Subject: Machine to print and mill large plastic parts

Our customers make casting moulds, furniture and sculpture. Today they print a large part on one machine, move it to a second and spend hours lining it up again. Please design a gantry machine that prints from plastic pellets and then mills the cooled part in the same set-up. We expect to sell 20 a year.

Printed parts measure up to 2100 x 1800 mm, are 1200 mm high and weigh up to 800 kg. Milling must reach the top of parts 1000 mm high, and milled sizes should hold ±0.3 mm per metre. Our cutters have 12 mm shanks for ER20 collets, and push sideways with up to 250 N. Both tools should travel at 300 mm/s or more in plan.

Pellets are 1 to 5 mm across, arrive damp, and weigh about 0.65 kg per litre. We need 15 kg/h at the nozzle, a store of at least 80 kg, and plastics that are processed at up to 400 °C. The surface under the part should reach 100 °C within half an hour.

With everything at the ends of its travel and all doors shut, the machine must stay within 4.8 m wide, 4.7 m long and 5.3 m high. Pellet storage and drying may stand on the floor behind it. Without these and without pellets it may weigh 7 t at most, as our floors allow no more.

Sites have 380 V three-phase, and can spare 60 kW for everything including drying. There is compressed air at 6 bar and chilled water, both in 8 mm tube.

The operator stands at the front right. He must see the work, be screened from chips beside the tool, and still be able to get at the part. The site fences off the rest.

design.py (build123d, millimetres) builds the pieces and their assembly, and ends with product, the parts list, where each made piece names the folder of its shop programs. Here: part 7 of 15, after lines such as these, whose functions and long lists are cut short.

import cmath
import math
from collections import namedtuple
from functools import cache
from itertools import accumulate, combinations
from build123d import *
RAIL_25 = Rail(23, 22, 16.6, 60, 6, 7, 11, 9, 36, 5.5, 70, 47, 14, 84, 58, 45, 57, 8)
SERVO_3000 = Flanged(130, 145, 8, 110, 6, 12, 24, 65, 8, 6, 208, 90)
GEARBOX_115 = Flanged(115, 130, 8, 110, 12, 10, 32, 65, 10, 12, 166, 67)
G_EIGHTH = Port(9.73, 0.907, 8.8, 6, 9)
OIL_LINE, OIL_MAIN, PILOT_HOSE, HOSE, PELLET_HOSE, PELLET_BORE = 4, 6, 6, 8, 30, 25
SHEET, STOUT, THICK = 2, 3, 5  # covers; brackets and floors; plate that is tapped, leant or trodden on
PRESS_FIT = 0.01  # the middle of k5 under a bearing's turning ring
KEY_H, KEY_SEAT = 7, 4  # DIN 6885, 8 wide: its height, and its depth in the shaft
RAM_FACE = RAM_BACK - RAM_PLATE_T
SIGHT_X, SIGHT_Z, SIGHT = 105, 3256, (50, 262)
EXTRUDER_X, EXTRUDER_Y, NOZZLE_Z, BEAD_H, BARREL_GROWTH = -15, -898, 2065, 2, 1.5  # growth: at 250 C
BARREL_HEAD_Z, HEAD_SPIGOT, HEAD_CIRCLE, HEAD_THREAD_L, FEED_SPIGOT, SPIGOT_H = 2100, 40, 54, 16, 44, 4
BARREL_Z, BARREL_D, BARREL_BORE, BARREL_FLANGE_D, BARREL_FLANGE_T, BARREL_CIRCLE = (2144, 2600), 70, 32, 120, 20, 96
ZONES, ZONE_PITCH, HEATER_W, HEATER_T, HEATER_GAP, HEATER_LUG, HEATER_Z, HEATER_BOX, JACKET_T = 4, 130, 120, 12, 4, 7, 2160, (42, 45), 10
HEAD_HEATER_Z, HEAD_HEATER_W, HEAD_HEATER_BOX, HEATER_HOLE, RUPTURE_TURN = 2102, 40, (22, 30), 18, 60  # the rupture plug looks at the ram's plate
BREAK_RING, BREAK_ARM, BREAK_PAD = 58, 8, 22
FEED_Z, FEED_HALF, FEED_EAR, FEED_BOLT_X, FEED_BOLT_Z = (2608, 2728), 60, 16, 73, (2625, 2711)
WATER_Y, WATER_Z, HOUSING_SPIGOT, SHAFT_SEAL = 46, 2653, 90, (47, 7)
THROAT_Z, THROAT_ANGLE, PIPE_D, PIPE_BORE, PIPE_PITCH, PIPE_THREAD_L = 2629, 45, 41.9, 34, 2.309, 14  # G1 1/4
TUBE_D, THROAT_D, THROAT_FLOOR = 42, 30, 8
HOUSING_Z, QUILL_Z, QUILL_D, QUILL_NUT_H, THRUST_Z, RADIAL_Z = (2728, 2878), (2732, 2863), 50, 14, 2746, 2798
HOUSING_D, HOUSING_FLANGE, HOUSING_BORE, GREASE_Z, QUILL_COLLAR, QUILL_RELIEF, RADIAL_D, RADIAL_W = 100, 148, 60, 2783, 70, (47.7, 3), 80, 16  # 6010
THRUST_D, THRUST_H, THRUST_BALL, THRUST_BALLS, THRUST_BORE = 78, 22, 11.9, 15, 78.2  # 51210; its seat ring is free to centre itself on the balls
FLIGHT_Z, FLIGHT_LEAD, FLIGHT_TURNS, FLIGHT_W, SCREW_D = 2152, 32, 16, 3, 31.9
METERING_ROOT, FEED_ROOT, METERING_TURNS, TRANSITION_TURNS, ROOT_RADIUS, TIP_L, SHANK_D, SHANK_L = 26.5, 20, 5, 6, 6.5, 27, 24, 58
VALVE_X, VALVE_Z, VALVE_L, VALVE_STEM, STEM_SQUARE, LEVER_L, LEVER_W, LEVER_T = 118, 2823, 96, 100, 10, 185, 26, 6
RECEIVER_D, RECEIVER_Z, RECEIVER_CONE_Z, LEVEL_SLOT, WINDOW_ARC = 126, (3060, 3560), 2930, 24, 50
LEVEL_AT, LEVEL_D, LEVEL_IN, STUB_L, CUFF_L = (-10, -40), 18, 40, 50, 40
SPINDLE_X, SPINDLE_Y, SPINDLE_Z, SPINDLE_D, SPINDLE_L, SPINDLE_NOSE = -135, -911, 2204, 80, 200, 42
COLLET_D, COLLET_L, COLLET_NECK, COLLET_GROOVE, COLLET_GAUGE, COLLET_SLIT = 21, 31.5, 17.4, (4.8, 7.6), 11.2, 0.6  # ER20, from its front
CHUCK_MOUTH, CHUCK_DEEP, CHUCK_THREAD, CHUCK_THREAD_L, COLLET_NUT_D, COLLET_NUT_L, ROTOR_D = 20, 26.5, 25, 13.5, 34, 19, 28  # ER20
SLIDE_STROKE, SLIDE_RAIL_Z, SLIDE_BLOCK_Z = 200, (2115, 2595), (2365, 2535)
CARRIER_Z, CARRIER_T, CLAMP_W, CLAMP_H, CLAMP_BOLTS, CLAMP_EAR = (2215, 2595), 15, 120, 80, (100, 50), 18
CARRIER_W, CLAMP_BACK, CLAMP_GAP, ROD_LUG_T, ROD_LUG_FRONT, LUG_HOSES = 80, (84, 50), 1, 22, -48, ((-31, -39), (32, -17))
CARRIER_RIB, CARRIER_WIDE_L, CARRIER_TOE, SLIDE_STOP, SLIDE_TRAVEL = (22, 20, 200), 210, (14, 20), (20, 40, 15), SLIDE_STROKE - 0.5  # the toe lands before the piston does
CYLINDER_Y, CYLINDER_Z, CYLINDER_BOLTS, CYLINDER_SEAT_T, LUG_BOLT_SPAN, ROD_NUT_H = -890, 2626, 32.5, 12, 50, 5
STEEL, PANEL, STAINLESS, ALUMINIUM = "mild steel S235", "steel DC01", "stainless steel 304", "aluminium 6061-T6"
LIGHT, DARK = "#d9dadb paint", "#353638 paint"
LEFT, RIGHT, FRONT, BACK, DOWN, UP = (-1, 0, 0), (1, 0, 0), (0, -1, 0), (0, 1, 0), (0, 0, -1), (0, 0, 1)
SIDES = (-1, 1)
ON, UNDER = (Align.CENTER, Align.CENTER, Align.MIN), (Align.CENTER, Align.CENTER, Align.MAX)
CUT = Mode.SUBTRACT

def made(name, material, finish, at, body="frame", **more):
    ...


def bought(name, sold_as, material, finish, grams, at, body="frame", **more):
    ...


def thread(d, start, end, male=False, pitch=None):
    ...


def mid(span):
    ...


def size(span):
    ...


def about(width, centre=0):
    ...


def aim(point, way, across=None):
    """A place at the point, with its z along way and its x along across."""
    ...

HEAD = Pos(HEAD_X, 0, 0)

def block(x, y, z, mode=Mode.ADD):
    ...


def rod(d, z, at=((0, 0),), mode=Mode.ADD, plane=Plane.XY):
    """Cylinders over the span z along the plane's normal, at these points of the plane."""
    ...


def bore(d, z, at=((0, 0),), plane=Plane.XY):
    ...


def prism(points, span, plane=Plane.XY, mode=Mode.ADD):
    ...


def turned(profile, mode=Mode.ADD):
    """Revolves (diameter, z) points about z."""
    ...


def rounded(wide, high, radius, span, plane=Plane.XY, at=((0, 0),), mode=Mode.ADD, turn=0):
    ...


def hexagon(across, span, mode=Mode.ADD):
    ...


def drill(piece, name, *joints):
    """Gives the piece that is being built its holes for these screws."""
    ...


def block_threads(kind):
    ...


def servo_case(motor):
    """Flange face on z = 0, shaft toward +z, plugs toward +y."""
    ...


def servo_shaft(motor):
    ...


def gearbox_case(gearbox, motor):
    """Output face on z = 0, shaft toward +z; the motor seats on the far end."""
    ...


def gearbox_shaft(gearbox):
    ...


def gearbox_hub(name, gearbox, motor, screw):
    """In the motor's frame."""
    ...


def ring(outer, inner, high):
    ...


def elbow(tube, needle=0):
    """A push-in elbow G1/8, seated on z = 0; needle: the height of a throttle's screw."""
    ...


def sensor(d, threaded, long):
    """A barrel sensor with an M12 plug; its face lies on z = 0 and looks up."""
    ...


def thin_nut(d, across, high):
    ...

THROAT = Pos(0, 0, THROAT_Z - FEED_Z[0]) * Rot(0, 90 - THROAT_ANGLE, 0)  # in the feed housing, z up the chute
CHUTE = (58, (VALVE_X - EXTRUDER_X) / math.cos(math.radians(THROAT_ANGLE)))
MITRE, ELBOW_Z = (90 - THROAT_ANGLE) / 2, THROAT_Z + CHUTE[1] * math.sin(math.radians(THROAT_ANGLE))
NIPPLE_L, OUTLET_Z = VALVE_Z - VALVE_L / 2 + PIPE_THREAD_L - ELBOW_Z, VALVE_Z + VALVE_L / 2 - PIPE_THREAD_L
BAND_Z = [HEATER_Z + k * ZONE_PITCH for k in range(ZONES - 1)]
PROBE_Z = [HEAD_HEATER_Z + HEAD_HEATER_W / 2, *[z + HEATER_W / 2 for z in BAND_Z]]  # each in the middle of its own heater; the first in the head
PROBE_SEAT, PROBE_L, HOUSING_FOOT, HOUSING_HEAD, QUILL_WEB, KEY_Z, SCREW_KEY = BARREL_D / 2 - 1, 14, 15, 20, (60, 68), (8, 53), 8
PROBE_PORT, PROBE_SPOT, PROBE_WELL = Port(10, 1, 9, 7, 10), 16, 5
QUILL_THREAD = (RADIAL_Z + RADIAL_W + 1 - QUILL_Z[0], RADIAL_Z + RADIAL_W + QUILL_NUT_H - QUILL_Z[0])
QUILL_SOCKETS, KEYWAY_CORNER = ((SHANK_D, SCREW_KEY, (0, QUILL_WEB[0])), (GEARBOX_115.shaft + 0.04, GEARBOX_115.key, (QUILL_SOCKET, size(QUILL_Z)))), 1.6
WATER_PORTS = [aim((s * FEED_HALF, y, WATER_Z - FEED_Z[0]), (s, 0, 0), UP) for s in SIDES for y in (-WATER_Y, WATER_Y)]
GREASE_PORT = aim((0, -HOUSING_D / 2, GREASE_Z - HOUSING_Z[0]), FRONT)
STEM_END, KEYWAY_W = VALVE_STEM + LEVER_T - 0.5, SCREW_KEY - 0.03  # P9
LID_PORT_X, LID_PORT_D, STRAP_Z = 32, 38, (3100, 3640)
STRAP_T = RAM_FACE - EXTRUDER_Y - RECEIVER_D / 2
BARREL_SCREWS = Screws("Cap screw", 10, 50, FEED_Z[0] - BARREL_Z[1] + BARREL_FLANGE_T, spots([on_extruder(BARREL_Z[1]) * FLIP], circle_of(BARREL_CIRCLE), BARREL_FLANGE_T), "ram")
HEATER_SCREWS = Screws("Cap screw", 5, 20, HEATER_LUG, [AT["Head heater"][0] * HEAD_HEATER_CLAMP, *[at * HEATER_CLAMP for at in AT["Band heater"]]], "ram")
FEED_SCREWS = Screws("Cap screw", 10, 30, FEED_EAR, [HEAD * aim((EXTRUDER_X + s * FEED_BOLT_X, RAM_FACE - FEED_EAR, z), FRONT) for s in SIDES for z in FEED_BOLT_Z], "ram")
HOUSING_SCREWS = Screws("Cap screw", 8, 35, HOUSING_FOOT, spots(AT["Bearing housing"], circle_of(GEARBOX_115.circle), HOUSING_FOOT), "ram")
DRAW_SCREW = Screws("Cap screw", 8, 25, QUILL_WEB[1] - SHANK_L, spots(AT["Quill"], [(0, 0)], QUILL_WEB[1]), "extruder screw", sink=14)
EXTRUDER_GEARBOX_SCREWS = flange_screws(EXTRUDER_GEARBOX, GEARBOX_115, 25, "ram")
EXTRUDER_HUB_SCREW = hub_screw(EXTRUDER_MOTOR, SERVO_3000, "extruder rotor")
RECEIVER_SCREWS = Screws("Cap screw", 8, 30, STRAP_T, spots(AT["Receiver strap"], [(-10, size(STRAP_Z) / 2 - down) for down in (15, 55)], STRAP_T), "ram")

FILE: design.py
def make_barrel_jacket():
    inner, high = BARREL_D + 2 * HEATER_T, BAND_Z[-1] + HEATER_W - HEAD_HEATER_Z
    middles = [z - HEAD_HEATER_Z for z in PROBE_Z]
    with BuildPart() as jacket:
        rod(inner + 2 * JACKET_T, (0, high))
        Hole(inner / 2)
        block(about(32), (-inner, 0), (0, high), CUT)  # laced across the heaters' lugs
        for z, (wide, tall) in zip(middles, [HEAD_HEATER_BOX] + [HEATER_BOX] * len(BAND_Z)):
            block(about(wide + 2), (0, inner), about(tall + 2, z), CUT)
        bore(HEATER_HOLE, (0, inner), [(0, z) for z in middles], Plane.YZ)
        bore(HEATER_HOLE, (0, inner), [(0, middles[0])], Plane.YZ.rotated((0, 0, RUPTURE_TURN)))
    return jacket.part


def make_heat_break():
    """Four pads under the screws and a narrow ring: little metal for the heat to climb."""
    with BuildPart() as spider:
        with BuildSketch():
            Circle(BREAK_RING / 2)
            with PolarLocations(BARREL_CIRCLE / 4, 4, 45):
                Rectangle(BARREL_CIRCLE / 2, BREAK_ARM)
            with PolarLocations(BARREL_CIRCLE / 2, 4, 45):
                Circle(BREAK_PAD / 2)
        extrude(amount=FEED_Z[0] - BARREL_Z[1])
        Hole((FEED_SPIGOT + 1) / 2)
        drill(spider, "Heat break", BARREL_SCREWS)
    return spider.part


def make_feed_housing():  # aluminium leads the barrel's heat to the water; hard anodised against the pellets
    back, high = RAM_FACE - EXTRUDER_Y, size(FEED_Z)
    with BuildPart() as housing:
        block(about(2 * FEED_HALF), (-FEED_HALF, back), (0, high))
        block(about(2 * FEED_BOLT_X + 24), (back - FEED_EAR, back), (0, high))
        Hole(BARREL_BORE / 2 + 0.1)
        bore(FEED_SPIGOT, (0, SPIGOT_H + 0.5))
        bore(HOUSING_SPIGOT, (high - SPIGOT_H, high))
        bore(SHAFT_SEAL[0], (high - SPIGOT_H - SHAFT_SEAL[1], high))
        bore(THROAT_D, (THROAT_FLOOR, CHUTE[0]), plane=Plane(THROAT))
        bore(TUBE_D + 0.2, CHUTE, plane=Plane(THROAT))
        for port in WATER_PORTS:  # the water keeps the pellets from melting in the throat
            bore(G_EIGHTH.core, (-FEED_HALF, 0), plane=Plane(port))
            bore(G_EIGHTH.d, (-G_EIGHTH.deep, 0), plane=Plane(port))
        drill(housing, "Feed housing", BARREL_SCREWS, FEED_SCREWS, HOUSING_SCREWS)
    return housing.part


def make_water_elbow():
    return elbow(HOSE)


def make_shaft_seal():
    """Its lip keeps the grease from the pellets."""
    outer, high = SHAFT_SEAL[0] + 0.2, SHAFT_SEAL[1]  # its rubber case is squeezed into the bore
    with BuildPart() as seal:
        turned([(SCREW_D + 2, 0), (outer, 0), (outer, high), (outer - 3, high), (outer - 3, 2), (SCREW_D + 5, 2), (SCREW_D + 4, 6), (SCREW_D + 1, 6), (SCREW_D - 0.3, 5)])
    return seal.part


def make_grease_nipple():
    with BuildPart() as nipple:
        turned([(2, -5.5), (6, -5.5), (6, 3), (4.5, 5), (6.5, 7), (6.5, 8), (4, 10), (2, 10)])
        hexagon(7, (0, 3))
    return nipple.part


def mitred_pipe(d, span, tilt, keep):
    with BuildPart() as pipe:
        rod(d, span)
        bore(PIPE_BORE, span)
        split(bisect_by=Plane(Rot(0, tilt, 0)), keep=keep)
    return pipe.part


def make_feed_chute():
    return mitred_pipe(TUBE_D, (-size(CHUTE), TUBE_D), -MITRE, Keep.BOTTOM)


def make_feed_nipple():
    return mitred_pipe(PIPE_D, (-PIPE_D, NIPPLE_L), MITRE, Keep.TOP)


def make_bearing_housing():  # planetary square 115 mount; housing seat 6010
    high, thrust = size(HOUSING_Z), THRUST_Z + THRUST_H - HOUSING_Z[0]
    low, recess = 0.5 - SPIGOT_H, high - GEARBOX_115.spigot_h - 1
    with BuildPart() as housing:
        rod(HOUSING_D, (0, high))
        for flange in ((0, HOUSING_FOOT), (high - HOUSING_HEAD, high)):
            rod(HOUSING_FLANGE, flange)
        block(about(2 * FEED_HALF), about(2 * FEED_HALF), (0, high), Mode.INTERSECT)
        rod(HOUSING_SPIGOT - 0.04, (low, 0))
        chamfer(housing.edges().sort_by(Axis.Z)[0], 0.5)
        turned([(0, low), (THRUST_D + 2, low), (THRUST_D + 2, thrust - 9), (THRUST_BORE, thrust - 7), (THRUST_BORE, thrust), (HOUSING_BORE, thrust),
                (HOUSING_BORE, RADIAL_Z - HOUSING_Z[0] - 2), (RADIAL_D - 6, RADIAL_Z - HOUSING_Z[0] - 2), (RADIAL_D - 6, RADIAL_Z - HOUSING_Z[0]), (RADIAL_D - 0.02, RADIAL_Z - HOUSING_Z[0]),
                (RADIAL_D - 0.02, recess - 2), (RADIAL_D + 1.5, recess), (GEARBOX_115.spigot, recess), (GEARBOX_115.spigot, high - 1), (GEARBOX_115.spigot + 2, high), (0, high)], CUT)
        bore(6, (-8, 1), plane=Plane(GREASE_PORT))
        bore(5, (-HOUSING_D / 2, 0), plane=Plane(GREASE_PORT))
        drill(housing, "Bearing housing", HOUSING_SCREWS, EXTRUDER_GEARBOX_SCREWS)
    return housing.part


def make_quill():  # keyed hub 32 above, keyed hub 24 below; shaft seat 6010
    long, collar, (start, end), (neck, relief) = size(QUILL_Z), THRUST_Z - QUILL_Z[0], QUILL_THREAD, QUILL_RELIEF
    seat = QUILL_D + PRESS_FIT
    with BuildPart() as quill:
        turned([(0, 0), (QUILL_COLLAR - 2, 0), (QUILL_COLLAR, 1), (QUILL_COLLAR, collar), (seat, collar), (seat, start - relief), (neck, start - relief), (neck, start),
                (QUILL_D, start), (QUILL_D, end), (neck, end + 1), (neck, long - 1), (neck - 2, long), (0, long)])
        for d, key, span in QUILL_SOCKETS:
            bore(d, span)
            rounded(key, key, KEYWAY_CORNER, span, at=[(0, d / 2 + 0.5)], mode=CUT)
        drill(quill, "Quill", DRAW_SCREW)
    return quill.part


def screw_blank():
    shoulder, shank = QUILL_Z[0] - FLIGHT_Z, SHANK_D - 0.03
    return [(0, -TIP_L), (2, -TIP_L), (METERING_ROOT - 1, -5), (METERING_ROOT - 1, 0), (SCREW_D, 0), (SCREW_D, shoulder), (shank, shoulder), (shank, shoulder + SHANK_L - 1), (shank - 2, shoulder + SHANK_L), (0, shoulder + SHANK_L)]


def channel_section(turn):
    """Between two flights, so many turns from the tip. The last turn runs out."""
    share = min(max((turn - METERING_TURNS) / TRANSITION_TURNS, 0), 1)
    root = SCREW_D + 1 if turn > FLIGHT_TURNS else METERING_ROOT + share * (FEED_ROOT - METERING_ROOT)
    with BuildSketch(Plane.XZ) as section:
        with Locations((root / 2, turn * FLIGHT_LEAD)):
            RectangleRounded(4 * ROOT_RADIUS, FLIGHT_LEAD - FLIGHT_W, ROOT_RADIUS, align=(Align.MIN, Align.CENTER))
    return section.sketch.face()


def make_extruder_screw():
    """Square pitch; feed, transition and metering sections give a compression of 2.2. Its key passes the seal and the barrel's bore."""
    shoulder = QUILL_Z[0] - FLIGHT_Z
    with BuildPart() as screw:
        turned(screw_blank())
        with BuildSketch(Plane.XZ.offset((SCREW_KEY - SHANK_D) / 2)):  # keyed shaft 24
            with Locations((0, shoulder + mid(KEY_Z))):
                SlotOverall(size(KEY_Z), KEYWAY_W, rotation=90)
        extrude(amount=-SCREW_KEY, mode=CUT)
        drill(screw, "Extruder screw", DRAW_SCREW)
        for turn in range(-1, FLIGHT_TURNS + 1):
            helix = Edge.make_helix(FLIGHT_LEAD, FLIGHT_LEAD, SCREW_D / 2, (0, 0, turn * FLIGHT_LEAD))
            add(Solid.sweep_multi([channel_section(turn), channel_section(turn + 1)], helix, is_frenet=True), rotation=(0, 0, 90), mode=CUT, clean=False)
    return screw.part


def parallel_key(long):
    with BuildPart() as key:
        with BuildSketch():
            SlotOverall(long, SCREW_KEY)
        extrude(amount=KEY_H)
    return key.part


def make_screw_key():
    return parallel_key(size(KEY_Z))


def make_receiver_outlet():
    with BuildPart() as outlet:
        turned([(PIPE_BORE, 0), (PIPE_D - 3, 0), (PIPE_D, 1.5), (PIPE_D, PIPE_THREAD_L + 5), (TUBE_D, PIPE_THREAD_L + 6), (TUBE_D, RECEIVER_CONE_Z - OUTLET_Z), (PIPE_BORE, RECEIVER_CONE_Z - OUTLET_Z)])
    return outlet.part


def spun_wall(foot, rim, high, collar):
    """The outside of a spun funnel as (radius, z): a flat foot, the cone and a straight collar."""
    return [(foot / 2, 0), (rim / 2, high - collar), (rim / 2, high)]


def spun(hole, wall, t):
    """Sheet t thick inside this wall, with a hole in its foot; its corners have an inside radius of 2 t."""
    with BuildPart() as shell:
        with BuildSketch(Plane.XZ):
            with BuildLine():
                FilletPolyline((hole / 2, 0), *wall, radius=3 * t)
                offset(amount=t, side=Side.LEFT)
            make_face()
        revolve(axis=Axis.Z)
    return shell.part


def make_receiver_cone():
    return spun(PIPE_BORE, spun_wall(TUBE_D + 8, RECEIVER_D, RECEIVER_Z[0] - RECEIVER_CONE_Z, 10), SHEET)


def make_receiver_shell():
    with BuildPart() as shell:
        rod(RECEIVER_D, (0, size(RECEIVER_Z)))
        Hole(RECEIVER_D / 2 - SHEET)
        rounded(LEVEL_SLOT, SIGHT[1], 5, (0, RECEIVER_D), Plane.XZ, [(0, SIGHT_Z - RECEIVER_Z[0])], CUT)  # behind the cover's pane
    return shell.part


def make_receiver_window():
    with BuildPart() as window:
        with BuildSketch(Plane.XZ.rotated((0, 0, -90 - WINDOW_ARC / 2))):
            with Locations(((RECEIVER_D + SHEET) / 2, 0)):
                Rectangle(SHEET, SIGHT[1] + 30)
        revolve(axis=Axis.Z, revolution_arc=WINDOW_ARC)
    return window.part


def make_receiver_lid():
    with BuildPart() as lid:
        rod(RECEIVER_D - 1, (0, STOUT))
        bore(PELLET_BORE - 3, (0, STOUT), [(-LID_PORT_X, 0)])
        bore(LID_PORT_D - 3, (0, STOUT), [(LID_PORT_X, 0)])
        bore(LEVEL_D, (0, STOUT), [LEVEL_AT])
    return lid.part


def make_receiver_inlet():
    return ring(PELLET_BORE, PELLET_BORE - 3, STUB_L)


def make_level_sensor():  # it stops the dryer's blower when the receiver is full
    return sensor(LEVEL_D, LEVEL_IN + 20, LEVEL_IN + 40)


def make_level_sensor_nut():
    return thin_nut(LEVEL_D, 24, 4)


def make_receiver_stub():
    return ring(LID_PORT_D, LID_PORT_D - 3, STUB_L)


def make_receiver_strap():
    with BuildPart() as strap:
        Box(40, size(STRAP_Z), STRAP_T, align=ON)
        drill(strap, "Receiver strap", RECEIVER_SCREWS)
    return strap.part


def make_exhaust_filter():  # its rubber neck and the worm clip round it are one here
    with BuildPart() as pot:
        turned([(LID_PORT_D, 0), (48, 0), (48, 25), (60, 25), (60, 90), (0, 90), (0, 84), (LID_PORT_D, 84)])
    return pot.part


def make_feed_valve():  # its end caps are screwed on the pipes first, and its middle bolted between them; drawn as one
    with BuildPart() as body:
        with BuildSketch(Plane.XZ):
            RegularPolygon(25, 8, major_radius=False, rotation=22.5)
        extrude(amount=VALVE_L / 2, both=True)
        rod(62, about(56), plane=Plane.XZ)
        rod(28, (0, VALVE_STEM - 1))  # neck
        Sphere(26.05, mode=CUT)
        bore(14.1, (0, VALVE_STEM))
        bore(32, about(VALVE_L), plane=Plane.XZ)
        for side in SIDES:
            bore(PIPE_D, (side * VALVE_L / 2, side * (VALVE_L / 2 - PIPE_THREAD_L)), plane=Plane.XZ)
        prism([(-2, -2), (11, -2), (11, 6), (6, 11), (-2, 11)], (VALVE_STEM - 9, VALVE_STEM), mode=CUT)  # the quarter turn's stops
    return body.part


def make_feed_valve_ball():
    with BuildPart() as ball:
        Sphere(26, rotation=(0, 0, 90))
        rod(14, (20, VALVE_STEM))
        block((0, 10), about(4), (VALVE_STEM - 8, VALVE_STEM - 2))  # stop tongue
        rounded(STEM_SQUARE, STEM_SQUARE, 1, (VALVE_STEM, STEM_END))
        bore(32, about(60), plane=Plane.YZ)
        bore(6, (VALVE_STEM - 10, STEM_END))
    return ball.part


def make_valve_lever():
    with BuildPart() as lever:
        rod(56, (0, LEVER_T))
        block((-LEVER_L, 0), about(LEVER_W), (0, LEVER_T))
        block(about(STEM_SQUARE + 0.2), about(STEM_SQUARE + 0.2), (0, LEVER_T), CUT)
    return lever.part


def make_lever_grip():
    with BuildPart() as grip:
        rounded(92, LEVER_W + 6, 8, (-3, LEVER_T + 3), at=[(39, 0)])
        block((0, 85), about(LEVER_W - 0.4), (0.2, LEVER_T - 0.2), CUT)  # stretched over the lever
    return grip.part


def band_heater(name, wide, box, holes):
    """holes: degrees from the probe's."""
    out = BARREL_D / 2 + HEATER_T
    with BuildPart() as band:
        rod(2 * out, (0, wide))
        block((out - 2, out + 14), about(HEATER_GAP + 2 * HEATER_LUG), (2, wide - 2))  # clamp lugs
        block((-out - 22, 6 - out), about(box[0]), about(box[1], wide / 2))  # terminal box
        Hole(BARREL_D / 2)
        block((0, out + 14), about(HEATER_GAP), (0, wide), CUT)
        for turn in holes:
            bore(HEATER_HOLE, (0, out), [(0, wide / 2)], Plane.YZ.rotated((0, 0, 90 + turn)))
        drill(band, name, HEATER_SCREWS)
    return band.part


def make_head_heater():
    return band_heater("Head heater", HEAD_HEATER_W, HEAD_HEATER_BOX, (0, RUPTURE_TURN))


def make_band_heater():
    return band_heater("Band heater", HEATER_W, HEATER_BOX, (0,))


def make_thermocouple():
    with BuildPart() as probe:
        with BuildSketch():
            RegularPolygon(6, 6, major_radius=False)
        extrude(amount=8)
        rod(PROBE_PORT.d, (-PROBE_PORT.long, 0))
        rod(4.8, (-PROBE_L, 45))
    return probe.part


def thrust_ring(outer, inner):
    with BuildPart() as washer:
        rod(outer, (0, THRUST_H / 2 - 0.275 * THRUST_BALL))
        Hole(inner / 2)
        with Locations((0, 0, THRUST_H / 2 + 0.2)):
            Torus((QUILL_D + THRUST_D) / 4, THRUST_BALL / 2 + 0.22, mode=CUT)
    return washer.part


def make_thrust_bearing_seat_ring():
    return thrust_ring(THRUST_D, QUILL_D + 2)


def make_thrust_bearing_balls():
    track, cage = (QUILL_D + THRUST_D) / 2, about(0.35 * THRUST_BALL)
    with BuildPart() as balls:
        rod(track + 1.16 * THRUST_BALL, cage)
        bore(track - 1.16 * THRUST_BALL, cage)
        with PolarLocations(track / 2, THRUST_BALLS):
            Sphere(THRUST_BALL / 2)
    return balls.part


def make_thrust_bearing_shaft_ring():
    return thrust_ring(THRUST_D - 0.2, QUILL_D)


def make_quill_bearing_outer():
    return ring(80, 60, 16)


def make_quill_bearing_inner():
    return ring(59.6, QUILL_D, 16)


def make_quill_nut():
    with BuildPart() as nut:
        turned([(QUILL_D, 0), (59, 0), (70, 3), (70, QUILL_NUT_H), (QUILL_D, QUILL_NUT_H)])
        with PolarLocations(35, 4):
            Box(5, 6, QUILL_NUT_H, align=ON, mode=CUT)
    return nut.part


def make_extruder_gearbox():
    return gearbox_case(GEARBOX_115, SERVO_3000)


def make_extruder_gearbox_shaft():
    return gearbox_shaft(GEARBOX_115)


def make_extruder_gearbox_hub():
    return gearbox_hub("Extruder gearbox hub", GEARBOX_115, SERVO_3000, EXTRUDER_HUB_SCREW)


def make_extruder_motor():
    return servo_case(SERVO_3000)


def make_extruder_motor_shaft():
    return servo_shaft(SERVO_3000)


# ---------------------------------------------------------------- Router head: a motor spindle that air lowers past the nozzle
SPINDLE = HEAD * Pos(SPINDLE_X, SPINDLE_Y, SPINDLE_Z)
CYLINDER = HEAD * aim((SPINDLE_X, CYLINDER_Y, CYLINDER_Z), DOWN, FRONT)
CARRIER_BACK, CYLINDER_L, CYLINDER_CAP, ROD_OUT = RAM_FACE - RAIL_25.top - SPINDLE_Y, 94 + SLIDE_STROKE, 28, CYLINDER_Z - CARRIER_Z[1] - ROD_NUT_H
CARRIER, CARRIER_FACE = HEAD * Pos(SPINDLE_X, SPINDLE_Y, CARRIER_Z[0]), CARRIER_BACK - CARRIER_T
CYLINDER_W, CYLINDER_TUBE, REED_SWITCH = 47, 44, (28, 10, 13)
CYLINDER_PORTS = [aim((0, CYLINDER_W / 2, z), BACK, DOWN) * Rot(0, 0, turn) for z, turn in ((-CYLINDER_CAP / 2, -20), (CYLINDER_CAP / 2 - CYLINDER_L, 0))]
REED_SWITCHES = [aim((CYLINDER_TUBE / 2, 0, z), RIGHT, DOWN) for z in about(SLIDE_STROKE, -CYLINDER_L / 2)]
SPINDLE_BARBS = [Pos(x, 0, SPINDLE_L + 20) for x in about(48)]

CHUCK_Z, COLLET_TAPER, COLLET_FACE = COLLET_GAUGE - SPINDLE_NOSE, 2 * math.tan(math.radians(8)), COLLET_D - 2 * COLLET_GROOVE[0] * math.tan(math.radians(30))
COLLET_SET = "spring collet ER20 x 12 with its clamping nut"
SLIDE_GUIDE = "profile rail and carriage 25, flanged, 480 long, 26.5 kN"
ROUTER, AIR_CYLINDER = "water-cooled motor spindle 80 x 200 with bare ER20 nose, 2.2 kW, 24000 rpm", "ISO air cylinder 32 x 200, 483 N at 6 bar, with end locks at both ends and two reed switches"

made("Spindle carrier", ALUMINIUM, "aluminium", CARRIER, "slide")
made("Spindle seat", ALUMINIUM, "aluminium", CARRIER, "slide")
made("Spindle clamp", ALUMINIUM, "aluminium", CARRIER, "slide")
made("Rod lug", ALUMINIUM, "aluminium", CARRIER * Pos(0, 0, size(CARRIER_Z)), "slide",
     threads=[thread(10, (0, CYLINDER_Y - SPINDLE_Y, 0), (0, CYLINDER_Y - SPINDLE_Y, -ROD_LUG_T), pitch=1.25)])
made("Cylinder bracket", ALUMINIUM, "aluminium", HEAD * Pos(SPINDLE_X, CYLINDER_Y, CYLINDER_Z), "ram")
made("Slide stop", STEEL, DARK, HEAD * aim((SPINDLE_X + (CLAMP_W - CARRIER_RIB[0]) / 2, RAM_FACE, CARRIER_Z[1] - CARRIER_TOE[1] - SLIDE_TRAVEL - SLIDE_STOP[1] / 2), FRONT), "ram")
bought("Slide rail", SLIDE_GUIDE, "bearing steel", "ground steel", 1540, HEAD * aim((SPINDLE_X, RAM_FACE, mid(SLIDE_RAIL_Z)), FRONT, UP), "ram")
bought("Slide block", SLIDE_GUIDE, "bearing steel", "ground steel", 590, [HEAD * aim((SPINDLE_X, RAM_FACE, z), FRONT, UP) for z in SLIDE_BLOCK_Z], "slide", threads=block_threads(RAIL_25))
bought("Spindle", ROUTER, "stainless steel", "steel", 4300, SPINDLE, "slide")
bought("Spindle shaft", ROUTER, "alloy steel", "blackened steel", 850, SPINDLE, "spindle rotor",
       threads=[thread(CHUCK_THREAD, (0, 0, CHUCK_Z), (0, 0, CHUCK_Z + CHUCK_THREAD_L), True, 1.5)])
bought("Collet", COLLET_SET, "spring steel", "ground steel", 32, SPINDLE * Pos(0, 0, -SPINDLE_NOSE), "spindle rotor")
